**Hand-over after visit: three-pole miniature circuit breaker, 30 A, curve D**

The customer builds control cabinets for pumps and conveyors. He needs a resettable breaker for branch circuits whose motors draw a high starting current. He and two similar builders would take 100,000 a year.

**Electrical.** 480Y/277 V AC, 60 Hz, 30 A round the clock at 40 °C, 10 kA fault current. It must ride through 300 A starting peaks and open at once at 600 A. A fault in any one phase must open all three, even with the handle held on. Test voltage between poles is 2,500 V. The cabinet can shed 12 W per breaker at 30 A.

**Fit.**
- 35 x 7.5 mm hat rail to IEC 60715, lips 1 mm thick. One person takes a breaker off with one screwdriver, leaving its neighbours in place.
- Three modules, 54 mm wide at most. Wiring ducts leave 135 mm of height.
- The cover plate has the 46 mm high window of DIN 43880. Its back is 50 mm in front of the rail's face.
- The door is 85 mm in front of the rail's face and must clear the handle throughout its swing.
- 600 g at most, because cabinets travel with the breakers on the rail.

**Wiring.** One copper wire per terminal, 0.75 to 25 mm², to IEC 60999. His fitters' drivers are set to 3.5 N·m. Finger-safe (IP20) when wired.

**Use.** One hand switches all three phases with no more than 40 N. The front must show for each phase whether the contacts are really open.

**Cost.** Factory cost below $12, or he stays with his present supplier.

**Our means.** We are a mid-sized switchgear maker with presses, lathes, moulding, welding, plating and assembly lines. Regular suppliers cover springs, castings, ceramics, sintered parts, fasteners, electronics, wire, sheet and printing.

## Design

**What each pole has to fit**

Three poles in 54 mm leave 18 mm each. I take a pitch of 17.8 mm, so the stack is 53.4 mm wide. With 1.4 mm side walls, 15.0 mm remains inside each pole for terminals, trips, contacts and arc plates. They must therefore lie one behind another in a flat case.

The worst loads are a 10 kA arc, 30 A of steady heating under a 12 W limit, and 3.5 N·m on the terminal screws.

**Three latches instead of one**

One common mechanism for all phases would save two latches. In a single pole the link carries about 17 N and the latch's toe bears on its hook with about 8 N. One latch for three poles would carry 24 N. At a friction coefficient of 0.2 and a hook radius of 8 mm, releasing it takes 38 N·mm, or 5.5 N from a thermal strip acting at 7 mm. A 0.9 x 6.8 mm strip 30 mm long gives at best 7 N/mm, so it would lose 0.8 mm of its 0.9 mm working travel in bending.

Each pole therefore gets its own latch, and can be set and tested alone. Plastic couplers join the trip levers. Their slots leave 1.1 mm of free travel at 11.6 mm radius, or 5.4°. A bimetal thus releases only its own latch, and the fall of that pole releases the neighbours.

**Two trips within 12 W**

A damped solenoid could cover both overload and short circuit. It would have to act near 40 A. For the pull of 3.5 turns at 420 A it needs about 37 turns. In 2.5 mm wire that is 1.07 m and 3.8 mΩ, so 3.4 W a pole. The coils alone would use 10 W.

I separate the two tasks:

- **Short circuit.** A coil of 3.5 turns lifts a 4.4 mm plunger against 1.4 N. I estimate that it trips near 420 A. The striker first turns the trip lever off the latch. Over the rest of its 4.5 mm stroke it drives the lever's foot into the contact arm, without waiting for the carrier.
- **Overload.** A bimetal strip moves freely for about 1.2 mm, as far as 30 A bend it, and trips at about 2.1 mm.

The bimetal's bracket and its M3 calibration screw both sit on the hanging leg of the load strap. A separate pair of lugs takes the terminal's forces, so tightening a wire should not shift the setting.

**Contacts and arc**

A double-break bridge would need no flexible lead, but it needs a second fixed contact and more silver. The cost target decides for a single break. One silver composite tip meets a silver-plated copper arm.

I set 5.8 mm as the least open gap; the arm's rounded nose stands 6.05 mm from the tip. One spring opens the carrier and also presses the contact: 15.5 N at about 5.6 mm from the arm's stud gives about 6 N at 14.6 mm.

The arc runs down the horn and the arc runner into 11 steel plates. Plates 0.9 mm thick at 1.75 mm pitch leave 0.85 mm gaps, twelve with the two end gaps. At about 25 V each they oppose the supply with 300 V. That is below the 392 V peak of 277 V, so the chute limits the current and relies on current zero to finish. Gas leaves through two vents in the lower end, about 61 mm² together. Ceramic plates shield the case walls beside the contacts.

**Handle, latch and flag**

A 1.2 mm wire link joins each handle to its latch, which rides on the carrier. When the latch slips, the link has nothing to push against, so holding the handle on cannot keep the contacts closed. At ON the link lies past dead centre and the handle rests on a stop in the cover.

Three links at 17 N on 3.9 mm cranks need at most 15 N at the bar's 13.6 mm radius. The handle springs add little.

The green flag is fixed to the carrier that holds the contact arm, so it follows the contacts rather than the handle. When they close, the carrier's red rim takes its place in the window.

**Terminals from 0.75 to 25 mm²**

A screw tip pressing straight on the wire can cut fine strands, and its solid tapped block must be machined. I use a folded steel cage that the M5 screw draws forward, squeezing the wire against the back of the strap. Open, it leaves 7.3 mm; after 7 mm of travel, 0.3 mm. At 3.5 N·m the screw pulls about 3.5/(0.2 x 0.005) = 3.5 kN. The cage is folded from 2 mm DC01 sheet and isn't hardened. Each lapped end carries half the pull from one side wall, 4.8 mm from the screw's axis. Even with the thread holding it square, 1,750 x 4.8/2 over 10 x 2²/6 gives 630 MPa, against a yield point of at most 280 MPa. The cage would bend open, so it needs thicker or stronger sheet.

Barriers add 15.5 mm of wall beyond each end of the case. Their hinged flaps cover the screws.

**Rail and front**

The fixed hook is at the top and carries the weight. Below it, one sprung slider per pole catches the other lip. Pins join the three sliders, so one screwdriver draws them all back by 2.8 mm, against about 20 N from the springs.

The nose is 45 mm high. Outside the window nothing stands more than about 45 mm from the rail's face.

**Processes for 100,000 a year**

- **Mouldings.** Base, cover, handle and slider are glass-filled flame-retardant PA6. Barriers, flaps and tie bar are unfilled PA6, because they snap. Carrier, flag, trip lever, coupler, striker and coil tube are PBT, which swells little in damp air. The case has 0.6° draft and its seats lie along one pull. The pins sit directly in its bosses, which saves the mass of a metal frame.
- **Stampings.** Straps, contacts, cage, latch, yoke, runner, bimetal and arc plates come from strip. The copper bends have an inside radius of one thickness.
- **Wire and headed parts.** Coil, link and springs are wound or bent. Studs, core and plunger are cold-headed.
- **Pressed and fired parts.** Contact tips and ceramic plates.
- **Bought parts.** M5 x 12 terminal screws, M3 x 4 calibration screws, 2 mm and 1.5 mm dowels, and 4 mm² copper braid.

**Assembly from one side**

The solenoid, line side, load side, carrier group and arc chute are built first. The base lies on its side and takes the pins, lower ceramic plate, springs and slider. The line side follows, then the load side and carrier group together, then the chute. Handle, trip lever and link go on top, and the cover closes the pole.

Each pole is calibrated and tested, and a cemented plug seals the screw's hole. Three poles are stacked with couplers and slider pins, then joined by six hollow rivets. The tie bar snaps on, the barriers slide home with their flaps, and the label goes on last.

**Check against the brief**

- **Width:** 53.5 mm as drawn with the label, against 54; the tolerances of three poles must fit in the 0.5 mm left.
- **Height:** met, 121 mm, or about 123 mm with the flaps open for wiring, against 135.
- **Cover plate:** met, a 45 mm nose in the 46 mm window and about 45 mm of depth outside it against 50.
- **Door:** met, the bar reaches 74.6 mm at mid-swing against 85.
- **Mass:** met. The declared mass is 503 g against 600; I estimate the pieces at about 365 g.
- **Rail:** fit met. The recess is 35.4 mm and the drawn slider clears the lip. Reaching the slider with a screwdriver past the lower wires is to be tested.
- **Wire range:** opening met at 7.3 x 8 mm for rigid 25 mm² wire, at most 6.6 mm thick. Fine-stranded wire can reach 7.8 mm, so the cage must open further. Its strength at 3.5 N·m is missed by the sum above; clamping is to be tested with a stronger cage.
- **Finger safety:** to be tested. The wire mouth is 8 mm wide, too narrow for a 12 mm finger.
- **Handle force:** about 16 N estimated against 40; to be tested.
- **Heat:** 10.2 W declared against 12; to be tested with 30 A at 40 °C.
- **300 A hold, 600 A trip:** to be tested.
- **Common opening, also with the handle held:** provided by the couplers and latches; to be tested.
- **10 kA and 2,500 V:** to be tested.
- **Contact indication:** met, one flag per pole.
- **Volume:** the processes suit 100,000 a year.
- **Cost:** not costed, so $12 isn't shown; parts, assembly and testing must be priced before release. The single silver tip, stamped parts and riveted case serve it.

These weak spots stay open. The contact gap has only 0.25 mm in reserve, so its tolerances must be summed. The latch overlaps its hook by 0.8 mm, so wear there must be measured. Coil and bimetal run warm by design; the strip trips at a rise of 135 K, which the plastics touching it must bear. Only thread friction holds the terminal screws, so they need a lock, or the customer's consent to retightening, which isn't in yet. The riveted breaker cannot be repaired.

design.py (build123d, millimetres) builds the pieces and their assembly, and ends with product, the parts list, where each made piece names the folder of its shop programs. Its other words: bodies: what moves as one, the first standing still; joins: how the copies of a body hold; joints: a tree, each at 0 in the pose drawn; stops: copies that meet at the end of a range; loops: pins that close a linkage; couples: gears, screws, belts and cables; followers: pushed along until they touch; springs: their two ends; order: each copy with the way it comes from, and how far; show: about six seconds of the product at work; stands: false if it is held, hung or bolted down; mounted: what a wall, door or bench holds; limbs: a latch, tab or flap that bends as part of its piece; yearly: how many are made in a year; spec: the ratings, loads, sizes and flows of such a product; tools: tool points with their payload; harnesses: wires and cables with their ends, holds and runs, cut to length. Part 1 of 2:

FILE: design.py
"""Three-pole miniature circuit breaker, 30 A, curve D, for the 35 mm rail.

A pole is drawn lying on its right side: X runs from the rail toward the operator, Y up from the
middle of the rail, Z from base to cover. The breaker stands at OFF.
"""
from functools import cache
from math import asin, atan2, degrees

from build123d import *


# ---- Case
POLES, PITCH, HEIGHT = 3, 17.8, 121
WALL, DRAFT, PLAY = 1.4, 0.6, 0.1
SIDE = PITCH / 2
ROOM = SIDE - WALL
BACK, SHOULDER, FRONT = -5.5, 43, 64
END, NOSE = 45, 22.5
RAIL, LIP, REACH, HEEL = 17.7, 1.2, 2.3, 19.3  # foot for the hat rail 35 x 7.5, IEC 60715
OUTLINE = [(0, -RAIL), (-LIP, -RAIL), (-LIP, -HEEL), (BACK, -HEEL), (BACK, -END), (SHOULDER, -END), (SHOULDER, -NOSE),
           (55, -NOSE), (57.5, -22), (FRONT, -22, 0.6), (FRONT, 22, 0.6), (57.5, 22), (55, NOSE), (SHOULDER, NOSE),
           (SHOULDER, END), (-2, END), (BACK, 29), (BACK, HEEL), (-LIP, HEEL), (-LIP, RAIL), (0, RAIL)]
SEAM = 3.7  # round the nose the cover reaches this far past the middle
RIVETS = [(2.8, 35), (39.9, 29), (51, -18.5), (39.9, -29), (3.8, -26.5), (2.3, -32.5)]
RIVET_D, RIVET_WALL, RIVET_HEAD, RIVET_SINK, RIVET_BORE = 2.2, 0.3, 3.6, 1.6, 2.6
BOSS_R, SPIGOT_R, LAP = 3.2, 2.2, 5  # spigots and tongues reach across the seam for creepage
# Tongues as x0, x1, y0, y1, listed by how far they reach across the seam
LAPS = {LAP: [(0.85, 1.95, -24, 21.25), (-4.6, 1.95, 20.15, 21.25),  # toward the rail
              (7, 8.1, -43.7, -39.1), (7, 12.6, -40.2, -39.1), (11.5, 12.6, -40.2, -28.9),  # between exhaust and line terminal
              (11.5, 21.9, -30, -28.9), (20.8, 21.9, -30, -23.3)],
        6.5: [(39.65, 40.75, -19, -1.3), (35, 40.75, -2.4, -1.3)]}  # between yoke and main spring
VENTS, VENT_W, VENT_HALF = (0.4, 4.15), 2.75, 5.6  # behind the barrier's rear rib, round two bends from the chute
WINDOW = (-0.1, 2.5, 1)  # lower edge, upper edge, left end
CHEEK_R, CHEEK_FROM, SHROUD_R, SEAL_ANGLES = 9.4, 5.8, 8.1, (24, -27)
DIMPLES = [((9.3, 12), 3.5), ((58.5, 12), 3.5), ((61.2, 19.2), 1.9)]
RELIEF = 0.25
LABEL_AT, LABEL_SIZE, LABEL_R, LABEL_T = (30, 2.5), (28, 32), 1, 0.1

# ---- Terminal barriers and flaps
SKIRT, GROOVE, TONGUE = 4.3, 2.4, 1
BARRIER_H, BARRIER_WALL = HEIGHT / 2 - END, 1.3
RUNNERS = [(0, 5), (39, SHOULDER + PLAY)]  # the tongues that run in the case's grooves
BARRIER_SLIDE = 6  # it is set on the end and pushed back, so that no groove passes the cage
TAB_FRONT, TAB_GAP, CATCH_AT = 45, 4.35, 38
CLIP = (41.3, 36.5, 39, 0.9)  # the flap's side lug: rear edge, from, to, depth of its notch
HINGE, FLAP_T, STUB_R, FLAP_OPEN = Vector(43.4, 43.8), 1.6, 0.85, 153
FLAP_TIP, FLAP_TONGUE = -18.8, 3.65
SNAP_L, SNAP_T, SNAP_W, SNAP_BARB, SNAP_BACK, SNAP_BEND = 4.4, 0.9, 3.4, 0.7, 0.6, 9  # the catch under the flap's tongue
KEEPER = HINGE + (-SNAP_L, FLAP_TIP - PLAY)  # the ledge that it hooks behind
CATCH_POCKET = (37.2, SHOULDER - WALL, 24, 26.3)  # walled off from the pole's inside

# ---- Terminals: pillar type for 25 mm2, IEC 60999
SCREW_AT, SCREW_D, SCREW_L, SCREW_PITCH = 36.5, 5, 12, 0.8
STRAP_X, STRAP_LEG, STRAP_T, STRAP_W, BEND_R = 23.5, 2.8, 1.2, 9, 1.2
STRAP_FACE = STRAP_X + STRAP_T / 2
LUG_W, PINCH = 2 * (ROOM - 2 * PLAY), 0.05  # strips reach into seats in base and cover
STRAP_LIP, LIP_HOLE, LIP_HOLE_R = (31.1, 42.6), 28, 1.4  # the hole keeps clear of the bend
LIP_EYE = [(LIP_HOLE_R * x, LIP_HOLE_R * y, 0.6) for x, y in ((1, 0), (0, 1), (-1, 0), (0, -1))]
LIP_NECK, LIP_NECK_W = (25.9, 29.6), 6  # the head beyond it hangs on ribs, which take the screwdriver's thrust
LINE_LUGS, LOAD_LUGS, LEG_LUGS = (23.5, 29.5), (13.5, 19.5), (14, 19.5)
LINE_STRAP = [STRAP_LIP, (STRAP_X, STRAP_LIP[1]), (STRAP_X, LINE_LUGS[0])]
LOAD_STRAP = [STRAP_LIP, (STRAP_X, STRAP_LIP[1]), (STRAP_X, 28.3), (STRAP_LEG, 28.3), (STRAP_LEG, 11), (17.6, 11)]
CAGE_T, CAGE_R, CAGE_W, CAGE_HALF, CAGE_TRAVEL, CAGE_GAP = 2, 1, 10, 5.8, 7, 0.25
CAGE_FLOOR = -9.75
CAGE = [(1, -3.8), (1, CAGE_HALF), (CAGE_FLOOR, CAGE_HALF), (CAGE_FLOOR, -CAGE_HALF), (3.05, -CAGE_HALF), (3.05, 5.5)]
SERRATIONS, SERRATION = (-3, -1.5, 0, 1.5), (6, 0.8, 0.2)  # coined across the floor: length, width, depth
APRON_ROOT, APRON_L, APRON_W, APRON_RELIEF = 3.9, 4.5, 7, -6.7  # shuts the mouth behind the rising cage
APRON_AT = APRON_ROOT + CAGE_R + CAGE_T / 2
APRON = [(CAGE_FLOOR, 0), (CAGE_FLOOR, APRON_AT), (CAGE_FLOOR - CAGE_T / 2 - APRON_L, APRON_AT)]

# ---- Handle and tie bar
HANDLE_AT, HANDLE_OFF, HANDLE_SWING = Vector(61, -11.5), -47, 85
DRUM_R, DRUM_HALF = 7, 3.55
LEVER = [(5.5, 3.2), (9.2, 1.1), (12.1, 1.1)]
BAR_HALF, BAR_FROM, BAR_TO, BAR_T, BAR_R, GRIP_HALF, BAR_TONGUE = 26.4, 9.7, 13.6, 4.5, 1.9, 13.3, 0.75

# ---- Toggle and latch, sizes from the main pin
PIVOT, PIN_D, PIN_L, BORE_D, HUB_R = Vector(48, 7), 2, 14, 2.1, 2.2
ARM_PIN, LATCH_PIN, LATCH_EYE = Vector(-9.5, 1.5), Vector(7, -7.2), Vector(3.6, 0)  # 17 N in the link are 8 N on the toe
CRANK_R, CRANK_OFF, LINK_D, LINK_BEND, LINK_Z = 3.9, 20, 1.2, 1.8, 6.75  # at ON the link is past centre, and holds 3 x the handle spring
LINK_LEGS, LINK_HOLE, LINK_ROOM = (8.4, 4.2), 1.3, [(62.3, -1.6), (62.3, -6.4), (63.85, -6.4)]
CRANK_AT = HANDLE_AT + Vector(CRANK_R, 0).rotate(Axis.Z, CRANK_OFF)
EYE_AT = PIVOT + LATCH_PIN + LATCH_EYE
LINK_L = (EYE_AT - CRANK_AT).length
CARRIER_Z, CARRIER_HUB, CARRIER_SWING = (-3.9, -0.9), 1.9, 21
TRIP_Z, OVERLAP, RESET_GAP = (3.7, 5.3), 0.8, 0.8  # the gap is 0.35 at the link, and outlasts its tolerance and the pins' play
TRIP_SWING, HAMMER_SWING = 6.5, 15.5  # unlatched; driven on by the striker, its foot throwing the contact arm open
LATCH_Z, LATCH_T, LATCH_SET, LATCH_SWING = 3.8, 1.2, 6.5, 73
LATCH = [(-LATCH_PIN.X, 0, 0.2), (-2.9, -0.47, 0.6), (-2.4, -3.2, 2), (5.45, -1.5, 1.7), (5.45, 1.5, 1.7), (-0.7, 2.8, 0.6),
         (-1.69, 6.79, 0.2), (-4.03, 6.21, 6.2), (-LATCH_PIN.X, 2.41, 6.2)]
LATCH_STOP, LATCH_STOP_R = LATCH_PIN + (-0.52, 6.5), 1.1
FOOT, FINGER, KNEE, COUPLER = Vector(-16.2, -1.4), Vector(-5.5, 5.6), Vector(4, 5.5), Vector(10.95, 3.85)
COUPLER_D, COUPLER_BOSS, COUPLER_END, COUPLER_GRIP = 1.6, 1.9, 6.85, 2.3
COUPLER_SLOT = (3.8, 1.9)  # 5.4 degrees of lost motion: the bimetal unlatches its own pole only, whose fall unlatches the next
FLAG_R, FLAG_T, FLAG_TOP, FLAG_ARC, FLAG_PIN = 14.3, 1.1, 1.8, (-32, -15), Vector(10.5, -3.5)
STUD_L, STUD_HEAD, STUD_HEAD_H = 4.5, 3.8, 0.5
COLLAR_D, COLLAR_L = 2.6, 1.7  # the stud is pressed home on its collar, which leaves arm and latch 0.2 of end play
STUD_HOLE, STUD_SEAT, LATCH_SEAT = COLLAR_D + PLAY, CARRIER_Z[1] + COLLAR_L, LATCH_Z + LATCH_T + PLAY
SPRING_SEAT = Vector(-5, -4.5)

# ---- Contacts and arc chute
ARM_T, ARM_SWING = 1.5, 22
ARM = [(-15.2, -1.25, 2.2), (-10.5, 0.3, 3), (-3.9, 0.3, 1), (-2.8, -3.1, 1.5), (1.2, -3.4, 0.8), (1.8, -6, 0.4), (3.4, -6), (3.5, -8, 0.6),
       (5.5, -8, 0.6), (5.6, -6), (10.5, -6, 0.8), (10.5, -3.7, 0.8), (6.6, -3.7, 0.8), (6.6, 1, 0.8), (3.2, 1, 0.5), (2, 3.3, 1.5),
       (-7, 4.3, 5), (-18, 2.9, 0.7), (-18, 1.4, 0.7)]  # its nose opens 6 from the tip
TIP_AT, TIP_SIZE = (24.6, 0), (4.5, 4.5, 1.5)
HORN = [(STRAP_X, -22), (STRAP_X, -7.2), (20.5, -4.5), (20.5, -0.6), (27.2, -0.6)]
HORN_W, HORN_LUGS = 5, (-15.5, -9.5)
SHELF, TAIL = 14, 5.8  # past its joint with the load strap the runner is a free bracket, with a shelf for the bimetal and a tail for the screw
RUNNER = [(2.4, -22), (2.4, -4), (19.1, 9), (19.1, 12), (13, 12), (10.6, SHELF), (TAIL, SHELF), (TAIL, 25)]
RUNNER_T, RUNNER_W, RUNNER_R = 0.8, 7, 0.8
PLATES, PLATE_PITCH, PLATE_T, CHUTE_AT = 11, 1.75, 0.9, Vector(12.85, -15.5)
PLATE_HALF, PLATE_LUG, HOLDER_SIZE = 6.2, 9, (20, 13, 1.2)
PLATE_SIDE = [(PLATE_HALF, -6.5, 0.6), (PLATE_HALF, -PLATE_LUG / 2), (7.3, -PLATE_LUG / 2, 0.3), (7.3, PLATE_LUG / 2, 0.3),
              (PLATE_HALF, PLATE_LUG / 2), (PLATE_HALF, 8.5, 0.6), (4.2, 8.5, 0.6), (0.9, 3.5, 1), (0.9, 0.5, 0.8)]
PLATE = PLATE_SIDE + [(-x, *rest) for x, *rest in reversed(PLATE_SIDE)]
SHIELD = [(2.2, -6.5, 1), (21.5, -6.5, 1), (21.5, -1.8, 1), (28, -1.8, 1), (28, 10.5, 1), (18.5, 10.5, 1), (2.2, -2, 1)]
SHIELD_Z, SHIELD_T, SHIELD_PEGS = 3.6, 1.5, [(6.5, -3), (24.5, 7)]

# ---- Trips
COIL_X, COIL_R, COIL_WIRE, COIL_PITCH, COIL_TURNS, COIL_FROM = 32.5, 4.6, 2.5, 2.7, 3.5, -14.75
COIL_BEND, COIL_LEADS = 3, (14, 7.5)
COIL_REACH = COIL_X - STRAP_FACE - COIL_WIRE / 2
YOKE, YOKE_T, YOKE_R, YOKE_W = [(27.7, -17.1), (39.1, -17.1), (39.1, -3), (27.7, -3)], 1, 0.8, 10
TUBE_AT, TUBE_D, TUBE_L, TUBE_FLOOR = Vector(COIL_X, -3.5), 6.5, 19, 1
CORE_D, CORE_L, CORE_NECK, CORE_CUP, CORE_BORE = 4.8, 6, 3.4, (3, 4.5), 1.9
YOKE_HOLES = (TUBE_D + 2 * PLAY, CORE_NECK + PLAY)
PLUNGER_D, PLUNGER_L, STROKE = 4.4, 7.5, 4.5
STRIKER_D, STRIKER_L, STRIKER_HEAD = 1.8, 12.6, (2.8, 1.5)
BIMETAL_T, BIMETAL_W, BIMETAL_ROOT = 0.9, 6.8, 11
BIMETAL_TRIP, BIMETAL_BEND = 3.5, 4  # idle for 1.2 mm, as far as 30 A bend it; trips at 2.1 mm, a rise of 135 K
BIMETAL_Y = SHELF + (RUNNER_T + BIMETAL_T) / 2
BIMETAL = [(7, BIMETAL_Y), (38, BIMETAL_Y), (38, 8), (42.8, 8)]
STIRRUP_W, BIMETAL_TAPER = 1.7, (27, 31.5)  # its narrow, cranked end carries no current and lifts the trip lever's finger
BRAID_L, BRAID_ENDS = 25, (Vector(24, BIMETAL_Y + BIMETAL_T / 2, -1.4), Vector(36, 12.3, -0.6))
ADJUSTER_AT, ADJUSTER_D, ADJUSTER_L, ADJUSTER_COLLAR = 23, 3, 4, 1  # the screw is live, and is set once, at the factory
PLUG_D, PLUG_L, KEY_HOLE = 2.6, 2.2, 1.9  # a cemented plug then seals its hole

# ---- Rail slider
SLIDER_X, SLIDER_HALF, SLIDER_END, SLIDER_TRAVEL, SLIDER_SEAT = (-4, -LIP), 5, -52, 2.8, -36
SLIDER_PIN_AT, SLIDER_PIN_D = -46.5, 1.5  # pins join the sliders, so that one screwdriver draws all three
WEDGE = [(-LIP, -15.9), (-0.65, -17.6), (-0.65, -18), (-LIP, -18.3)]  # the springs drive it under the rail's lip, which it clamps
SLIDER_MID = sum(SLIDER_X) / 2

# ---- Springs
MAIN_SPRING = dict(wire=0.6, outer=4.4, active_coils=11, free_length=18.5, fitted_length=13.5)  # 11 N open, 15.5 N closed
PLUNGER_SPRING = dict(wire=0.3, outer=2.8, active_coils=10, free_length=11.7, fitted_length=CORE_CUP[1] + STROKE)  # 1.4 N: trips near 420 A
SLIDER_SPRING = dict(wire=0.35, outer=2.6, active_coils=10, free_length=12, fitted_length=9.7)
SLIDER_NOTCH = SLIDER_SEAT + 1.5 + SLIDER_SPRING["fitted_length"]
MAIN_SEAT = PIVOT + SPRING_SEAT - Vector(0, MAIN_SPRING["fitted_length"])
HANDLE_WIRE, LATCH_WIRE, TORSION_R, TORSION_PITCH, TORSION_TURNS, TORSION_FREE = 0.35, 0.3, 2.4, 0.45, 5.25, -60  # wound up when fitted
TORSION_LEGS, TORSION_Z, PEG_AT, PEG_R = (12, 5.3), 0.2 - ROOM, 4.2, 0.8  # both lie on the base's floor
TORSION_TOP = TORSION_Z + TORSION_TURNS * TORSION_PITCH

UP = (Align.CENTER, Align.CENTER, Align.MIN)
DOWN = (Align.CENTER, Align.CENTER, Align.MAX)
CUT = Mode.SUBTRACT


def polar(radius, angle):
    return Vector(radius, 0).rotate(Axis.Z, angle)


def bearing(way):
    return degrees(atan2(way.Y, way.X))


def wound(pivot, post, radius, wire):
    """Places of a torsion spring round a pivot, its long leg lying on a post, and of the peg for its short leg."""
    way, reach = Vector(post) - pivot, TORSION_R + wire / 2
    lean = degrees(asin((reach + radius) / way.length))
    place = Pos(pivot) * Rot(Z=bearing(way) + 90 - lean)
    return place, (place * Pos(-PEG_AT, reach + PEG_R)).position


HANDLE_SPRING, HANDLE_PEG = wound(HANDLE_AT, RIVETS[2], BOSS_R, HANDLE_WIRE)
LATCH_SPRING, LATCH_PEG = wound(PIVOT, PIVOT + COUPLER, COUPLER_BOSS - PLAY, LATCH_WIRE)


def level(z):
    return Plane.XY.offset(z)


def field(x0, x1, y0, y1, radius=0, mode=Mode.ADD):
    """Sketches a rectangle by its edges."""
    outline([(x0, y0, radius), (x1, y0, radius), (x1, y1, radius), (x0, y1, radius)], mode)


def outline(corners, mode=Mode.ADD):
    """Sketches a polygon; a third number rounds that corner."""
    face = Face(Wire.make_polygon([corner[:2] for corner in map(tuple, corners)]))
    for x, y, *radius in corners:
        if any(radius):
            face = face.fillet_2d(radius[0], [face.vertices().sort_by_distance((x, y))[0]])
    add(face if face.normal_at().Z > 0 else -face, mode=mode)


def discs(centres, radius, mode=Mode.ADD):
    add([Face(Wire.make_circle(radius, Plane(origin=Vector(centre)))) for centre in centres], mode=mode)


def spoke(a, b, width):
    """Sketches a round-ended bar from a to b."""
    a, b = Vector(a), Vector(b)
    across = polar(width / 2, bearing(b - a) + 90)
    outline([a + across, a - across, b - across, b + across])
    discs([a, b], width / 2)


def sector(inner, outer, start, end):
    """Sketches a part of a ring about the origin."""
    arcs = [Edge.make_three_point_arc(*(polar(r, a) for a in (start, (start + end) / 2, end))) for r in (inner, outer)]
    face = Face(Wire([*arcs, *(Edge.make_line(polar(inner, a), polar(outer, a)) for a in (start, end))]))
    add(face if face.normal_at().Z > 0 else -face)


def block(x0, x1, y0, y1, z0, z1, mode=Mode.ADD):
    low = Vector(min(x0, x1), min(y0, y1), min(z0, z1))
    add(Solid.make_box(abs(x1 - x0), abs(y1 - y0), abs(z1 - z0), Plane(low)), mode=mode)


def drafted(amount, mode=Mode.ADD, sketch=None):
    """Extrudes the last sketch along Z, its sides leaning in by the draft."""
    prisms = extrude(sketch, amount, dir=(0, 0, 1), mode=Mode.PRIVATE).solids()
    box = prisms[0].bounding_box()
    root = Plane(box.min) if amount > 0 else Plane(box.max, z_dir=(0, 0, -1))
    add([prism.draft(prism.faces().filter_by(Axis.Z, reverse=True), root, DRAFT) for prism in prisms], mode=mode)


def posts(centres, radius, z0, z1, mode=Mode.ADD, taper=False):
    """Round posts or holes from z0 to z1."""
    with BuildSketch(level(z0)) as feet:
        discs(centres, radius)
    if taper:
        drafted(z1 - z0, mode, feet.sketch)
    else:
        extrude(feet.sketch, z1 - z0, mode=mode)


def strip(path, thickness, width, radius=BEND_R):
    """A strip bent along its centre line."""
    with BuildSketch() as edge:
        with BuildLine():
            FilletPolyline(path, radius=radius + thickness / 2)
        trace(line_width=thickness)
    extrude(edge.sketch, width / 2, both=True)


def turned(profile):
    with BuildPart() as piece:
        with BuildSketch(Plane.XZ):
            outline(profile)
        revolve(axis=Axis.Z)
    return piece.part


def wire_along(path, diameter):
    with BuildPart() as piece:
        with BuildSketch(Plane(path @ 0, z_dir=path % 0)):
            Circle(diameter / 2)
        sweep(path=path, is_frenet=True)
    return piece.part


# ---------------------------------------------------------------- Case

def both_ends(features, mode):
    add([features, features.mirror(Plane.XZ)], mode=mode)


def barrier_seats():
    with BuildPart() as seats:
        skirt, floor = END - SKIRT - PLAY, 2 * TONGUE + PLAY - SIDE
        block(-PLAY, SHOULDER + 1, skirt, END, -SIDE, floor - TONGUE)  # rebate, grooves and way in for the barrier
        for x0, x1 in RUNNERS:
            block(x0 - PLAY, x1 + BARRIER_SLIDE, skirt, END - GROOVE + PLAY, -SIDE, floor)
            block(x0 + BARRIER_SLIDE - PLAY, x1 + BARRIER_SLIDE + PLAY, skirt, END, -SIDE, floor)
        block(HINGE.X - STUB_R - PLAY, SHOULDER, HINGE.Y - STUB_R - PLAY, END, -SIDE, 0)  # the flap's stub and knuckle
        block(HINGE.X - FLAP_T - 0.2, SHOULDER, HINGE.Y - FLAP_T - 0.2, END, -TAB_GAP, 0)
        block(CATCH_AT - 0.2, CATCH_AT + 2.05, END - 0.55, END, -2.8, 0)  # the barrier's barb
    return seats.part


@cache
def half_outside():
    """The outer shape that base and cover share, from the middle plane down."""
    with BuildPart() as ribs:
        for y0, y1 in ((NOSE - 0.5, 23.8), (27.6, 28.7)):
            block(SHOULDER - 0.5, SHOULDER + 0.8, y0, y1, 0.4 - SIDE, -4.2)
    with BuildPart() as half:
        with BuildSketch():
            outline(OUTLINE)
        drafted(-SIDE)
        chamfer(half.edges().group_by(Axis.Z)[0], 0.2)
        with BuildSketch(level(-CHEEK_FROM)):  # stepped cheek beside the handle
            cheek(CHEEK_R)
        drafted(CHEEK_FROM - SIDE)
        with BuildSketch(level(-CHEEK_FROM)):
            cheek(SHROUD_R)
        extrude(amount=CHEEK_FROM - SEAM)
        for angle in SEAL_ANGLES:  # pockets for a locking clip
            with BuildSketch(Plane(Pos(HANDLE_AT) * Pos(Z=-SIDE) * Rot(Z=angle))):
                field(7.1, 11, -1.7, 1.7, 1)
            extrude(amount=1.5, mode=CUT)
        with BuildSketch():  # fixed rail hook
            outline([(-LIP, HEEL + 1), (-LIP, RAIL - REACH + 0.5), (-1.6, RAIL - REACH), (-2.6, RAIL - REACH), (-5, HEEL + 1)])
        drafted(-SLIDER_HALF)
        both_ends(barrier_seats(), CUT)
        both_ends(ribs.part, Mode.ADD)
        with BuildSketch(level(-SIDE)):  # shallow lands round the holes and along the nose
            discs(RIVETS, 3.8)
            for centre, radius in DIMPLES:
                discs([centre], radius + 1.2)
            outline([(41.5, 29), (41.5, 21.2), (58, 21.2), (58, 7.6), (FRONT + 1, 7.6), (FRONT + 1, 29)])
            field(41.5, FRONT + 1, -24, -21.2)
        extrude(amount=RELIEF, mode=CUT)
        posts(RIVETS, 2.25, -SIDE, RIVET_SINK - SIDE, CUT)
        with BuildSketch(level(-SIDE)):
            for centre, radius in DIMPLES:
                discs([centre], radius)
        extrude(amount=1, mode=CUT)
    return half.part


def cheek(radius):
    discs([HANDLE_AT], radius)
    field(FRONT - 1, FRONT + radius, -NOSE, NOSE, mode=Mode.INTERSECT)


# Ribs as x0, x1, y0, y1, listed by how far below the middle plane they end
TERMINAL_RIBS = {0: [(12.2, 13.5, 29.6, 40.6), (12.2, 22.8, 29.6, 30.9), (24.2, SHOULDER, 29.6, 30.9), (39.9, SHOULDER, 29.6, END),  # cage
                     (7.7, 12.9, 39.8, 41.1), (7.7, 8.9, 39.8, END),  # its apron
                     (36, SHOULDER, 22.8, 24), (36, 37.2, 22.8, 30), (KEEPER.X, SHOULDER, 23, KEEPER.Y)],  # the flap's catch
                 LIP_NECK_W / 2 + PLAY: [(LIP_NECK[1] - 1.4, LIP_NECK[1], 41.9, END)],
                 STRAP_W / 2 + PLAY: [(22.5, 24.5, 29.6, 30.9)],
                 5.7: [(-2.5, 12.4, 39.4, END), (37.7, SHOULDER, 39.4, END)],  # behind the barrier's grooves
                 6.95: [(13, 41, 33, 34.2), (12, 41, 39.4, END)]}
RIBS = {0: [(12.8, 20, 26.4, 27.6), (12.8, 20, 29, 30), (BACK, -2.5, 20, 28),  # load strap, plug
            (21.5, 22.8, -30, -22.1), (30, 36.6, -23.8, -22.6), (20.5, 24, 12.2, 13.3),  # vent wall, tube, the arm's rebound
            (40, 47, MAIN_SEAT.Y - 1.2, MAIN_SEAT.Y), (45.9, 47, MAIN_SEAT.Y - 1, -6),  # main spring
            (-1, 0.3, -END, -18.5), (0, 1.4, -26, -18.5), (0, 3.5, -33, -25),  # slider
            (48.5, 53.5, -NOSE, -19), (40, SHOULDER, 26.2, 30), (40, SHOULDER, -30, -26.2)],  # webs of the rivet bosses
        2.35: [(42.4, 43.6, MAIN_SEAT.Y - 1, -4)],
        3.3: [(36.3, 40, -18.8, -17.7), (26.4, 27.6, -3.5, -2.1), (31.9, 33.1, -23, -19)],
        5.15: [(38.4, 40, -18, -2), *[(x - 2.5, x + 2.5, y - 0.4, y + 0.4) for x, y in SHIELD_PEGS],
               # the load strap's lugs are pressed in between these: one pair takes the terminal's loads, the other holds the thermal trip
               *[(x, x + 1.6, 26.4, 30) for x in (LOAD_LUGS[0] + PINCH - 1.6, LOAD_LUGS[1] - PINCH)],
               *[(1, 5.2, y, y + 1.2) for y in (LEG_LUGS[0] + PINCH - 1.2, LEG_LUGS[1] - PINCH)],
               (1, STRAP_LEG - STRAP_T / 2, *LEG_LUGS), (STRAP_LEG + STRAP_T / 2, 5.2, *LEG_LUGS)],
        6.3: [(0, 25.4, -23.4, -22.1), (0, 6, -26, -23), (24.2, 25.4, -30, -22.1), (0, 21.5, -8.9, -7.7),  # chute, line strap
              (24.2, 25.4, -16.8, -8.2), (23, 25.4, -9.4, -8.2), (23, 25.4, -16.8, -15.6)]}  # fixed contact


@cache
def half_case():
    with BuildPart() as room:
        with BuildSketch():
            outline([corner[:2] for corner in OUTLINE])
            offset(amount=-WALL, kind=Kind.INTERSECTION)
            discs([HANDLE_AT], 6.3)
        drafted(-ROOM)
        with BuildSketch(level(-ROOM)):
            for centre, radius in DIMPLES:
                discs([centre], radius + 0.9)
        extrude(amount=0.5, mode=CUT)
        posts(SHIELD_PEGS, 1, -ROOM, -SHIELD_Z - 0.2, CUT)
        posts(RIVETS, BOSS_R, -ROOM, 0, CUT, taper=True)
        for depth in sorted({*RIBS, *TERMINAL_RIBS}):
            with BuildSketch(level(-ROOM)):
                for x0, x1, y0, y1 in TERMINAL_RIBS.get(depth, []):
                    field(x0, x1, y0, y1)
                    field(max(x0, 0), x1, -y1, -y0)
                for rib in RIBS.get(depth, []):
                    field(*rib)
            drafted(ROOM - depth, CUT)
    with BuildPart() as mouth:
        with BuildSketch(Plane.XZ.offset(-END)):  # for the wire; a 12 mm finger stays clear of the strap
            field(15.6, 29.5, -4, 4, 2)
        extrude(amount=WALL + 0.1)
        with Locations(Plane.YZ.offset(SHOULDER) * Pos(SCREW_AT, 0)):  # for the screwdriver
            Cylinder(3.5, 7)
        with BuildSketch():  # the flap's catch gives way toward the rivet's boss
            field(*CATCH_POCKET[:2], KEEPER.Y + PLAY, CATCH_POCKET[3])
        drafted(1 - ROOM)
    with BuildPart() as openings:
        both_ends(mouth.part, Mode.ADD)
        with BuildSketch():
            for x in VENTS:
                field(x, x + VENT_W, -END - 1, 2 - END)
        drafted(-VENT_HALF)
        with BuildSketch():  # the way of the rail slider
            for y, front in ((-END, SLIDER_X[1]), (-HEEL, WEDGE[1][0])):
                field(SLIDER_X[0] - PLAY, front + 0.15, y - 2, y + 2)
        drafted(-SLIDER_HALF - PLAY)
        with Locations(Plane.YZ.offset(BACK) * Pos(ADJUSTER_AT, 0)):  # for calibration
            Cylinder((PLUG_D + PLAY) / 2, 2 * PLUG_L)
            Cylinder(KEY_HOLE / 2, 10)
        posts([HANDLE_AT + polar(7.9, angle) for angle in SEAL_ANGLES], 0.6, -SIDE, 0)  # for a sealing wire
    return half_outside() - room.part - openings.part


def nose_wall(grow=0):
    """The wall round the nose, between the middle plane and the seam."""
    with BuildPart() as wall:
        with BuildSketch():
            if grow:
                field(SHOULDER, FRONT + 1, -NOSE - 1, NOSE + 1)
            else:
                outline(OUTLINE)
            with BuildSketch(mode=CUT):
                outline([corner[:2] for corner in OUTLINE])
                offset(amount=-WALL - grow, kind=Kind.INTERSECTION)
            discs([RIVETS[2]], BOSS_R + grow - PLAY)
            field(SHOULDER + 1 - grow / 10, FRONT + 1, -END, END, mode=Mode.INTERSECT)
        drafted(-SEAM)
    return wall.part


def laps(root, spare=0):
    for reach, fields in LAPS.items():
        with BuildSketch(level(root)) as tongues:
            for lap in fields:
                field(*lap)
        drafted(reach + spare - root, sketch=tongues.sketch)


def pin_bosses(pivot_top, handle_top):
    with BuildPart() as bosses:
        for centre, top in ((PIVOT, pivot_top), (HANDLE_AT, handle_top)):
            posts([centre], 1.95, -ROOM, top, taper=True)
            posts([centre], PIN_D / 2 + 0.02, -PIN_L / 2 - PLAY, top, CUT)
    return bosses.part


def flap_notch(end):
    with BuildPart() as notch:
        block(CLIP[0] - PLAY, SHOULDER, end * (CLIP[1] - 0.6), end * (CLIP[2] + PLAY), -SIDE, CLIP[3] - SIDE)
    return notch.part


def flap_seats(end):
    """Cuts the notch for one flap's side lug, and the slot for the other's catch."""
    near, far = CATCH_POCKET[2:]
    corners = [(SHOULDER + 0.5, near), (KEEPER.X - 0.5, KEEPER.Y + PLAY), (KEEPER.X - 0.5, far), (SHOULDER + 0.5, far)]
    add(flap_notch(end), mode=CUT)
    with BuildSketch() as slot:
        outline([(x, -end * y) for x, y in corners])
    drafted(-FLAP_TONGUE - PLAY, CUT, slot.sketch)


RIVET_LEVELS = {0: RIVETS[:2] + RIVETS[3:], -SEAM: RIVETS[2:3]}  # where base and cover meet round the rivets


def make_base():
    with BuildPart() as details:
        add(pin_bosses(CARRIER_Z[0] - PLAY, -SEAM))
        for z, centres in RIVET_LEVELS.items():  # spigots locate the cover and screen the rivets
            posts(centres, SPIGOT_R, z, z + LAP, taper=True)
        with BuildSketch(Plane(PIVOT + ARM_PIN).offset(-ROOM)):  # the carrier's stop takes the opening blow edgewise
            field(-0.7, 0.7, 2.77, 8)
        drafted(ROOM - 2.4)
        posts([LATCH_PEG], PEG_R, -ROOM, CARRIER_Z[0] - PLAY, taper=True)
        with BuildSketch(level(-ROOM)):  # bed of the slider's spring; its ends stop the slider
            field(BACK + 1, -0.5, SLIDER_SEAT, SLIDER_SEAT + 2.5)
            field(BACK + 1, -0.5, SLIDER_NOTCH - SLIDER_TRAVEL - 1.2, SLIDER_NOTCH - SLIDER_TRAVEL)
        drafted(ROOM - 1.4)
        block(SLIDER_X[0] + PLAY, SLIDER_X[1] - PLAY, SLIDER_SEAT + PLAY, SLIDER_SEAT + 1.5, -1.4, 1.3)  # its seat
    with BuildPart() as base:
        add(half_case())
        add(nose_wall(1), mode=CUT)
        add(details.part)
        laps(-ROOM)
        both_ends(barrier_seats(), CUT)
        flap_seats(1)
        coupler_slot()
        posts(RIVETS, RIVET_BORE / 2, LAP, -SIDE, CUT, taper=True)
    return base.part


def coupler_slot():
    with BuildSketch(Plane(PIVOT)) as slot:
        angle = bearing(COUPLER)
        SlotArc(Edge.make_circle(COUPLER.length, start_angle=angle - TRIP_SWING, end_angle=angle + CARRIER_SWING), COUPLER_D + 0.4)
    extrude(slot.sketch, SIDE, both=True, mode=CUT)


def make_cover():
    with BuildPart() as half:
        add([half_case(), pin_bosses(-TRIP_Z[1] - PLAY, -SEAM)])
        flap_seats(-1)
    with BuildPart() as openings:
        with BuildSketch(Plane(HANDLE_AT).offset(-SEAM)):  # slot, whose ends stop the handle
            Circle(DRUM_R + 0.25)
            on = [Vector(x, y + 0.05).rotate(Axis.Z, HANDLE_OFF + HANDLE_SWING) for x, y in LEVER]
            off = [Vector(x, -y - 0.05).rotate(Axis.Z, HANDLE_OFF) for x, y in LEVER]
            outline([*off, polar(2 * CHEEK_R, HANDLE_OFF + HANDLE_SWING / 2), *reversed(on)])
        drafted(2 * SEAM)
        with BuildSketch(level(-SEAM)):  # window for the flag
            field(FRONT - 2, FRONT + 1, *WINDOW[:2])
        drafted(SEAM + WINDOW[2])
        with BuildSketch(level(-SEAM)):  # room for the link's swing
            outline(LINK_ROOM)
        drafted(SEAM + ROOM)
        for z, centres in RIVET_LEVELS.items():
            posts(centres, SPIGOT_R + PLAY, z, z + LAP + PLAY, taper=True)
        posts(RIVETS, RIVET_BORE / 2, -SEAM, SIDE, taper=True)
        laps(0, 0.15)
    with BuildPart() as cover:
        add([half.part.mirror(Plane.XY), nose_wall()])
        with BuildSketch(level(SEAM)):  # lips above and below the handle
            cheek(SHROUD_R)
        drafted(-2 * SEAM)
        add(openings.part, mode=CUT)
        coupler_slot()
    return cover.part


RIVET_GRIP = POLES * PITCH - 2 * RIVET_SINK


def make_rivet():
    with BuildPart() as rivet:
        Cylinder(RIVET_D / 2, RIVET_GRIP)
        with Locations(*[(0, 0, s * (RIVET_GRIP + RIVET_WALL) / 2) for s in (1, -1)]):
            Cylinder(RIVET_HEAD / 2, RIVET_WALL)
        Hole(RIVET_D / 2 - RIVET_WALL)
        fillet(rivet.edges().filter_by(GeomType.CIRCLE).group_by(SortBy.RADIUS)[0], 0.4)
    return rivet.part


def make_calibration_plug():
    with BuildPart() as plug:
        Cylinder(PLUG_D / 2, PLUG_L, align=UP)
        chamfer(plug.edges().sort_by(Axis.Z)[-1], 0.15)
    return plug.part


def make_label():
    with BuildPart() as label:
        with BuildSketch():
            RectangleRounded(*LABEL_SIZE, LABEL_R)
        extrude(amount=LABEL_T)
    return label.part


def make_barrier():
    """Stands on the end of the case, Z outward."""
    inside, front = SIDE - 0.3 - BARRIER_WALL, SHOULDER - 0.3
    with BuildPart() as barrier:
        with BuildSketch():  # side wall, front wall, two ribs and rear lip
            field(0, front, inside, SIDE - 0.3)
            field(0, 1.3, 4.2, inside)
            corner = front - BARRIER_WALL
            outline([(corner - 3, inside), (corner, inside, 2.5), (corner, inside - 3), (front, inside - 3), (front, SIDE - 0.3), (corner - 3, SIDE - 0.3)])
            for x in (9.4, 30.6, corner):
                field(x, x + BARRIER_WALL, -1, inside)
        drafted(BARRIER_H)
        for x, notch in ((20.5, [(-2, 2.3), (4.2, 2.3, 2), (inside + 0.15, BARRIER_H)]), (50, [(-2, 2.5), (3.4, 2.5, 0.8), (inside - 0.2, 10.4), (inside, BARRIER_H)])):
            with BuildSketch(Plane.YZ.offset(x)):
                outline([*notch, (-2, BARRIER_H)])
            extrude(amount=12, both=True, mode=CUT)
        for x1, top in ((39, 7.7), (front, 1.8)):  # raised side panel
            with BuildSketch():
                field(0, x1, inside + 0.5, SIDE)
            drafted(top)
        with BuildSketch():  # floor, with the wire's opening and a snap tongue
            field(10, front - 0.5, -1, inside + 0.5)
            field(12.5, 30, -5.6, 5.6, 2.5, CUT)
            field(32.5, 41, 2.5, 3.5, mode=CUT)
            field(40, 41, -1, 3.5, mode=CUT)
        extrude(amount=BARRIER_WALL)
        with BuildSketch(Plane.XZ):  # barb
            outline([(CATCH_AT, 0), (CATCH_AT + 1.4, -0.45), (CATCH_AT + 2, -0.45), (CATCH_AT + 2, 0)])
        extrude(amount=-2.5)
        with BuildSketch():  # skirt
            field(0, SHOULDER + 1, SIDE - TONGUE, SIDE)
        drafted(-SKIRT)
        for x0, x1 in RUNNERS:
            block(x0, x1, SIDE - 2 * TONGUE, SIDE - 0.5, -SKIRT, -GROOVE)
        with BuildSketch(Plane.XZ.offset(-TAB_GAP)):  # tab
            outline([(front - 0.5, 0), (SHOULDER + PLAY, 0), (SHOULDER + PLAY, -SKIRT), (TAB_FRONT, -SKIRT, 0.8), (TAB_FRONT + 0.05, 0),
                     (TAB_FRONT, BARRIER_WALL, 0.6), (front - 0.5, BARRIER_WALL)])
        extrude(amount=TAB_GAP - SIDE)
        block(SHOULDER, 46, SIDE - 2 * TONGUE, SIDE - TONGUE + 0.05, -GROOVE, 0, CUT)  # its slot
        block(SHOULDER, HINGE.X + STUB_R + 0.05, TAB_GAP, TAB_GAP + 1.4, -SKIRT, HINGE.Y + STUB_R + PLAY - END, CUT)  # for the flap's stub
        block(41.5, SHOULDER, -1, TAB_GAP, 0, 0.6, CUT)  # room for the flap's knuckle
        split(bisect_by=Plane.XZ, keep=Keep.BOTTOM)
        mirror(about=Plane.XZ)
    return barrier.part


def make_flap():
    """About its hinge."""
    neck, plate, tip, seat = -3.3, -14.8, FLAP_TIP, SHOULDER - HINGE.X
    with BuildPart() as flap:
        with BuildSketch(Plane.YZ):
            field(neck, 0, PLAY - TAB_GAP, TAB_GAP - PLAY)
            field(plate, neck, PLAY - SIDE, SIDE - PLAY, 0.4)
            field(tip, plate + 1, -FLAP_TONGUE, FLAP_TONGUE)
        extrude(amount=FLAP_T)
        fillet(flap.edges().group_by(Axis.X)[-1].filter_by(lambda e: e.center().Y < neck - 0.01), 0.3)
        Cylinder(FLAP_T, 2 * (TAB_GAP - PLAY))
        Cylinder(STUB_R, 2 * (TAB_GAP + 1.2))
        block(seat, 0, tip + 1.5, tip + 3, -FLAP_TONGUE, FLAP_TONGUE)  # foot
        block(CLIP[0] - HINGE.X, 0, CLIP[1] - HINGE.Y, CLIP[2] - HINGE.Y, PLAY - SIDE, CLIP[3] - PLAY - SIDE)  # side lug
        with BuildSketch(Plane((0, tip, FLAP_TONGUE))):  # catch; its sloping back lets go at about 6 N
            outline([(0, 0), (-SNAP_L, 0), (-SNAP_L - SNAP_BACK, -SNAP_BARB), (-SNAP_L - 1.6, -0.1), (-SNAP_L - 1.6, 0.3), (-SNAP_L, 0.55), (0, SNAP_T)])
        extrude(amount=-SNAP_W)
    return flap.part


def make_slider():
    rear, front = SLIDER_X
    tip = REACH - RAIL
    with BuildPart() as slider:
        with BuildSketch():
            outline([(front, SLIDER_END), *reversed(WEDGE), (front, tip), (front - 1, tip), (rear, -RAIL), (rear, SLIDER_END)])
        extrude(amount=SLIDER_HALF, both=True)
        with BuildSketch(Plane.YZ):
            field(SLIDER_SEAT, SLIDER_NOTCH, -SLIDER_HALF, 1.5)
            field(SLIDER_END + 1.8, SLIDER_END + 3.8, -3, 3, 0.5)  # for a screwdriver
        extrude(amount=BACK, mode=CUT)
        with Locations(*[(SLIDER_MID, SLIDER_PIN_AT, s * SIDE) for s in (1, -1)]):
            Cylinder((SLIDER_PIN_D + PLAY) / 2, PIN_L + 2 * PLAY, mode=CUT)
    return slider.part


# ---------------------------------------------------------------- Mechanism

def handle_outside():
    with BuildPart() as handle:
        with BuildSketch() as side:
            Circle(DRUM_R)
            outline([*LEVER, *[(x, -y) for x, y in reversed(LEVER)]])
        for s in (1, -1):
            drafted(s * DRUM_HALF, sketch=side.sketch)
    with BuildPart() as barbed:
        add(handle.part)
        with BuildSketch():  # barb for the tie bar
            outline([(10.8, -0.9), (10.8, -1.42), (11.1, -1.42), (11.9, -1), (11.9, -0.9)])
        extrude(amount=2, both=True)
    return barbed.part


def make_handle():
    """About its pin, the lever along X."""
    crank = polar(CRANK_R, CRANK_OFF - HANDLE_OFF)
    peg = (HANDLE_PEG - HANDLE_AT).rotate(Axis.Z, -HANDLE_OFF)
    with BuildPart() as handle:
        add(handle_outside())
        for z in (DRUM_HALF - 2.8, -DRUM_HALF):  # cored out
            with BuildSketch(level(z)):
                sector(2.4, 5.5, 118, 235)
                sector(2.4, 5.5, 255, 390)
            extrude(amount=2.8, mode=CUT)
        posts([peg], PEG_R, -DRUM_HALF, TORSION_TOP - 1)
        Hole(BORE_D / 2)
        with Locations(crank):
            Hole(LINK_HOLE / 2)
    return handle.part


BAR_WINDOW = (10.75, LEVER[-1][0], 4.4)  # from, to and width of the window for each handle's barb


def make_tie_bar():
    """Drawn about the handles' pins."""
    half, (depth, gap) = BAR_T / 2, LEVER[-1]
    with BuildPart() as bar:
        with BuildSketch():
            outline([(BAR_FROM, -half), (BAR_TO, -half, BAR_R), (BAR_TO, half, BAR_R), (BAR_FROM, half)])
        extrude(amount=BAR_HALF, both=True)
        with BuildSketch():  # grooves of the grip
            corner = Vector(BAR_TO - BAR_R, half - BAR_R)
            roots = [Pos(corner + polar(BAR_R - 0.25, angle)) for angle in (22, 45, 68)]
            roots += [Pos(corner.X - x, half - 0.25) * Rot(Z=45) for x in (0.2, 1)]
            with Locations(*roots):
                Rectangle(2, 2, align=Align.MIN)
        extrude(amount=GRIP_HALF, both=True, mode=CUT)
        block(BAR_FROM, depth, -gap, gap, -BAR_HALF, BAR_HALF, CUT)  # channel, which springs open over the barbs
        for z in (-PITCH, 0, PITCH):
            with BuildSketch(Plane.XZ.offset(-half)):  # tongue over each handle
                outline([(BAR_FROM, z - 3.8), (BAR_FROM, z + 3.8), (8.6, z + 2, 0.5), (8.6, z - 2, 0.5)])
            extrude(amount=BAR_TONGUE)
            block(*BAR_WINDOW[:2], -half, -gap, z - BAR_WINDOW[2] / 2, z + BAR_WINDOW[2] / 2, CUT)
    return bar.part


def make_link():
    with BuildLine() as path:
        FilletPolyline((0, 0, -LINK_LEGS[0]), (0, 0, 0), (LINK_L, 0, 0), (LINK_L, 0, -LINK_LEGS[1]), radius=LINK_BEND)
    return wire_along(path.wire(), LINK_D)


def make_carrier():
    """Red: its rim stands behind the window when the contacts are closed."""
    low, high = CARRIER_Z
    with BuildPart() as carrier:
        with BuildSketch(level(low)):
            spoke((0, 0), ARM_PIN, 2 * HUB_R)
            discs([ARM_PIN], 2.8)
            spoke((0, 0), LATCH_PIN, 2 * HUB_R)
            spoke((0, 0), FLAG_PIN, 2 * HUB_R)
            discs([LATCH_STOP], LATCH_STOP_R + 0.3)
            sector(1, FLAG_R - FLAG_T, -54, FLAG_ARC[1])
        extrude(amount=high - low)
        with BuildSketch(level(high)) as rim:
            sector(FLAG_R - FLAG_T, FLAG_R, -54, FLAG_ARC[0] - 0.3)
        extrude(amount=FLAG_TOP - high)
        extrude(rim.sketch, low - high)
        posts([(0, 0)], HUB_R, high, CARRIER_HUB, taper=True)
        posts([LATCH_PIN], HUB_R, high, LATCH_Z - PLAY, taper=True)
        posts([LATCH_PIN], STUD_HOLE / 2, LATCH_SEAT - COLLAR_L, LATCH_Z, CUT)
        posts([LATCH_STOP], LATCH_STOP_R, high, LATCH_Z + LATCH_T, taper=True)
        Hole(BORE_D / 2)
        with Locations(ARM_PIN, LATCH_PIN, FLAG_PIN):  # tight on the knurled studs
            Hole(PIN_D / 2 - 0.01)
    return carrier.part


def make_flag():
    low, high = CARRIER_Z
    with BuildPart() as flag:
        with BuildSketch(level(high)) as face:
            sector(FLAG_R - FLAG_T, FLAG_R, *FLAG_ARC)
        drafted(FLAG_TOP - high)
        drafted(low - high, sketch=face.sketch)
        with BuildSketch(level(high)):
            sector(10.5, FLAG_R - 0.5, FLAG_ARC[0] + 2, FLAG_ARC[1] - 1)
            discs([FLAG_PIN], HUB_R)
        extrude(amount=COLLAR_L)
        with Locations(FLAG_PIN):
            Hole(STUD_HOLE / 2)
    return flag.part


def make_latch():
    """About its pin. The toe lies flat on the trip lever's hook, which rides on the round back while it is tripped."""
    with BuildPart() as latch:
        with BuildSketch():
            outline(LATCH)
        extrude(amount=LATCH_T)
        Hole(STUD_HOLE / 2)
        with Locations(LATCH_EYE):
            Hole(LINK_HOLE / 2)
    return latch.part


def make_trip_lever():
    low, high = TRIP_Z
    ledge = LATCH_PIN.Y - RESET_GAP
    with BuildPart() as lever:
        with BuildSketch(level(low)):
            Circle(2.5)
            outline([(0, 0), (0, ledge), (OVERLAP, ledge), (OVERLAP, ledge - 1.8, 0.4), (-2, ledge - 1.8, 1), (-2.5, 0)])  # hook
            spoke((0, 0), FOOT, 2.4)  # struck by the magnetic trip, and driven on into the contact arm
            spoke((0, 0), FINGER, 2.4)  # lifted by the bimetal
            spoke((0, 0), KNEE, 3)  # round the latch
            spoke(KNEE, COUPLER, 3)
        extrude(amount=high - low)
        posts([(0, 0)], HUB_R, low, CARRIER_HUB + PLAY)
        posts([FOOT], 1.2, low, -0.9, taper=True)
        posts([FINGER], 0.9, low, BIMETAL_W / 2 - STIRRUP_W)
        posts([COUPLER], COUPLER_BOSS, low, -COUPLER_END, taper=True)
        posts([COUPLER], (COUPLER_D + PLAY) / 2, -COUPLER_END, COUPLER_GRIP - COUPLER_END, CUT)  # its own coupler is cemented in
        across = Plane(Pos(COUPLER) * Rot(Z=bearing(COUPLER) + 90))
        with BuildSketch(across.offset(low)):
            SlotCenterToCenter(COUPLER_SLOT[0] - COUPLER_SLOT[1], 2 * (COUPLER_BOSS + PLAY))
        extrude(amount=COUPLER_END - low)
        with BuildSketch(across.offset(COUPLER_END)):  # for the neighbour's coupler
            SlotOverall(*COUPLER_SLOT)
        extrude(amount=-COUPLER_GRIP, mode=CUT)
        Hole(BORE_D / 2)
    return lever.part


def make_coupler():
    with BuildPart() as coupler:
        Cylinder(COUPLER_D / 2, 2 * (SIDE - COUPLER_END + COUPLER_GRIP) - 0.4, align=DOWN)
        chamfer(coupler.edges().filter_by(GeomType.CIRCLE), 0.2)
    return coupler.part


STUD = [(0, -STUD_L), (PIN_D / 2 - 0.2, -STUD_L), (PIN_D / 2, 0.3 - STUD_L), (PIN_D / 2, -COLLAR_L), (COLLAR_D / 2, -COLLAR_L), (COLLAR_D / 2, 0),
        (STUD_HEAD / 2, 0), (STUD_HEAD / 2, STUD_HEAD_H - 0.2), (STUD_HEAD / 2 - 0.2, STUD_HEAD_H), (0, STUD_HEAD_H)]


def make_stud():
    return turned(STUD)


def torsion_spring(wire):
    with BuildLine() as path:
        coil = Helix(TORSION_PITCH, TORSION_TOP - TORSION_Z, TORSION_R)
        Line(coil @ 0 - Vector(0, TORSION_LEGS[0]), coil @ 0)
        Line(coil @ 1, coil @ 1 - Vector(TORSION_LEGS[1], 0))
    return wire_along(path.wire(), wire)


def make_handle_spring():
    return torsion_spring(HANDLE_WIRE)


def make_latch_spring():
    """Left-handed, so that the long leg lies well up the trip lever's post."""
    return torsion_spring(LATCH_WIRE).mirror(Plane.XY)


def coil_spring(wire, outer, fitted_length, **_):
    with BuildPart() as spring:
        Cylinder(outer / 2, fitted_length, align=UP)
        Hole(outer / 2 - wire)
    return spring.part


def make_main_spring():
    return coil_spring(**MAIN_SPRING)


def make_plunger_spring():
    return coil_spring(**PLUNGER_SPRING)


def make_slider_spring():
    return coil_spring(**SLIDER_SPRING)


# ---------------------------------------------------------------- Current path

def terminal_strap(path):
    strip(path, STRAP_T, STRAP_W)
    with BuildSketch(Plane.XZ.offset(-STRAP_LIP[1])) as punches:
        outline([(LIP_HOLE + x, y, radius) for x, y, radius in LIP_EYE])
        for s in (1, -1):
            field(*LIP_NECK, s * LIP_NECK_W / 2, s * STRAP_W)
    extrude(punches.sketch, STRAP_T / 2, both=True, mode=CUT)


def make_line_strap():
    with BuildPart() as strap:
        terminal_strap(LINE_STRAP)
        block(STRAP_FACE - STRAP_T, STRAP_FACE, *LINE_LUGS, -LUG_W / 2, LUG_W / 2)
    return strap.part


def make_load_strap():
    """Its hanging leg holds both the calibration screw and the bimetal's bracket, so the setting doesn't pass through the case."""
    top, t = LOAD_STRAP[2][1], STRAP_T / 2
    with BuildPart() as strap:
        terminal_strap(LOAD_STRAP)
        block(*LOAD_LUGS, top - t, top + t, -LUG_W / 2, LUG_W / 2)
        block(STRAP_LEG - t, STRAP_LEG + t, *LEG_LUGS, -LUG_W / 2, LUG_W / 2)
        with Locations(Plane.YZ.offset(STRAP_LEG - t) * Pos(ADJUSTER_AT, 0)):  # extruded and tapped
            Cylinder(ADJUSTER_D / 2 + t, STRAP_T + ADJUSTER_COLLAR, align=UP)
            Cylinder(ADJUSTER_D / 2, STRAP_T + ADJUSTER_COLLAR, align=UP, mode=CUT)
    return strap.part


def make_cage():
    """The two ends of the strip lap, and are tapped together."""
    (length, width, depth), floor = SERRATION, CAGE_FLOOR + CAGE_T / 2
    with BuildPart() as apron:
        strip(APRON, CAGE_T, APRON_W, CAGE_R)
    with BuildPart() as cage:
        strip(CAGE, CAGE_T, CAGE_W, CAGE_R)
        block(floor - CAGE_T, APRON_RELIEF, -SIDE, SIDE, APRON_ROOT, CAGE_W, CUT)
        add(apron.part, rotation=(90, 0, 0))
        for z in SERRATIONS:
            block(floor - depth, floor, -length / 2, length / 2, z - width / 2, z + width / 2, CUT)
        with Locations(Plane.YZ):
            Cylinder(SCREW_D / 2, 5 * CAGE_T, mode=CUT)
    return cage.part

def make_coil():
    """Wound about Z; both leads run to the rear and turn down."""
    with BuildLine() as path:
        turns = Helix(COIL_PITCH, COIL_TURNS * COIL_PITCH, COIL_R)
        for end, lead in enumerate(COIL_LEADS):
            knee = turns @ end - Vector(0, COIL_REACH)
            FilletPolyline(turns @ end, knee, knee - Vector(0, 0, lead), radius=COIL_BEND)
    return wire_along(path.wire(), COIL_WIRE)


def make_fixed_contact():
    with BuildPart() as contact:
        strip(HORN, STRAP_T, HORN_W)
        block(STRAP_FACE - STRAP_T, STRAP_FACE, *HORN_LUGS, -LUG_W / 2, LUG_W / 2)
    return contact.part


def make_contact_tip():
    with BuildPart() as tip:
        with BuildSketch():
            RectangleRounded(*TIP_SIZE[:2], 0.5)
        extrude(amount=TIP_SIZE[2])
    return tip.part


def make_contact_arm():
    """About its stud. The main spring under its tail both presses the contact and opens the carrier."""
    with BuildPart() as arm:
        with BuildSketch():
            outline(ARM)
        extrude(amount=ARM_T)
        Hole(STUD_HOLE / 2)
    return arm.part


def bimetal_scrap(wide, narrow, end):
    """What is cut away beside the stirrup, as (along, across)."""
    edge = BIMETAL_W / 2
    return [(wide, -edge), (end, -edge), (end, edge - STIRRUP_W), (narrow, edge - STIRRUP_W)]


def make_bimetal():
    with BuildPart() as bimetal:
        strip(BIMETAL, BIMETAL_T, BIMETAL_W, BIMETAL_T)
        with BuildSketch(Plane.XZ):
            outline(bimetal_scrap(*BIMETAL_TAPER, FRONT))
        extrude(amount=-NOSE, mode=CUT)
    return bimetal.part


# ---------------------------------------------------------------- Magnetic trip and arc chute

def make_yoke():
    with BuildPart() as yoke:
        strip(YOKE, YOKE_T, YOKE_W, YOKE_R)
        for (_, y), diameter in zip((YOKE[0], YOKE[-1]), YOKE_HOLES):
            with Locations(Plane.XZ.offset(-y) * Pos(COIL_X, 0)):
                Cylinder(diameter / 2, YOKE_T, mode=CUT)
    return yoke.part


def tube_outside():
    with BuildPart() as tube:
        posts([(0, 0)], TUBE_D / 2, 0, -TUBE_L, taper=True)
    return tube.part


def make_coil_tube():
    with BuildPart() as tube:
        add(tube_outside())
        posts([(0, 0)], CORE_D / 2 - 0.02, 0, -CORE_L, CUT)
        posts([(0, 0)], CORE_D / 2 - 0.02, -CORE_L, TUBE_FLOOR - TUBE_L, CUT, taper=True)
        Hole(0.75)  # vent
    return tube.part


CORE = [(CORE_BORE / 2, 1.2), (CORE_NECK / 2, 1.2), (CORE_NECK / 2, 0), (CORE_D / 2, 0), (CORE_D / 2, -CORE_L), (CORE_CUP[0] / 2, -CORE_L),
        (CORE_CUP[0] / 2, CORE_CUP[1] - CORE_L), (CORE_BORE / 2, CORE_CUP[1] - CORE_L)]
PLUNGER = [(0, -PLUNGER_L), (PLUNGER_D / 2 - 0.3, -PLUNGER_L), (PLUNGER_D / 2, 0.3 - PLUNGER_L), (PLUNGER_D / 2, 0),
           (STRIKER_HEAD[0] / 2, 0), (STRIKER_HEAD[0] / 2, -STRIKER_HEAD[1]), (0, -STRIKER_HEAD[1])]


def make_core():
    return turned(CORE)


def make_plunger():
    return turned(PLUNGER)


def make_striker():
    with BuildPart() as striker:
        posts([(0, 0)], STRIKER_D / 2, 0, STRIKER_L, taper=True)
        Cylinder(STRIKER_HEAD[0] / 2 + 0.05, STRIKER_HEAD[1], align=DOWN)  # pressed into the plunger, and held there by the spring
    return striker.part


def make_arc_runner():
    with BuildPart() as runner:
        strip(RUNNER, RUNNER_T, RUNNER_W, RUNNER_R)
        (x, y0), t = RUNNER[0], RUNNER_T / 2
        block(x - t, x + t, y0, y0 + HOLDER_SIZE[1], -LUG_W / 2, LUG_W / 2)
    return runner.part


def make_splitter_plate():
    with BuildPart() as plate:
        with BuildSketch():
            outline(PLATE)
        extrude(amount=PLATE_T)
    return plate.part


def make_chute_holder():
    with BuildPart() as holder:
        with BuildSketch():
            Rectangle(*HOLDER_SIZE[:2])
            with GridLocations(PLATE_PITCH, 0, PLATES, 1):
                Rectangle(PLATE_T, PLATE_LUG - 0.08, mode=CUT)
        extrude(amount=HOLDER_SIZE[2])
    return holder.part


def make_arc_side_plate():
    with BuildPart() as plate:
        with BuildSketch():
            outline(SHIELD)
            discs(SHIELD_PEGS, 1.15, CUT)
        extrude(amount=SHIELD_T)
    return plate.part
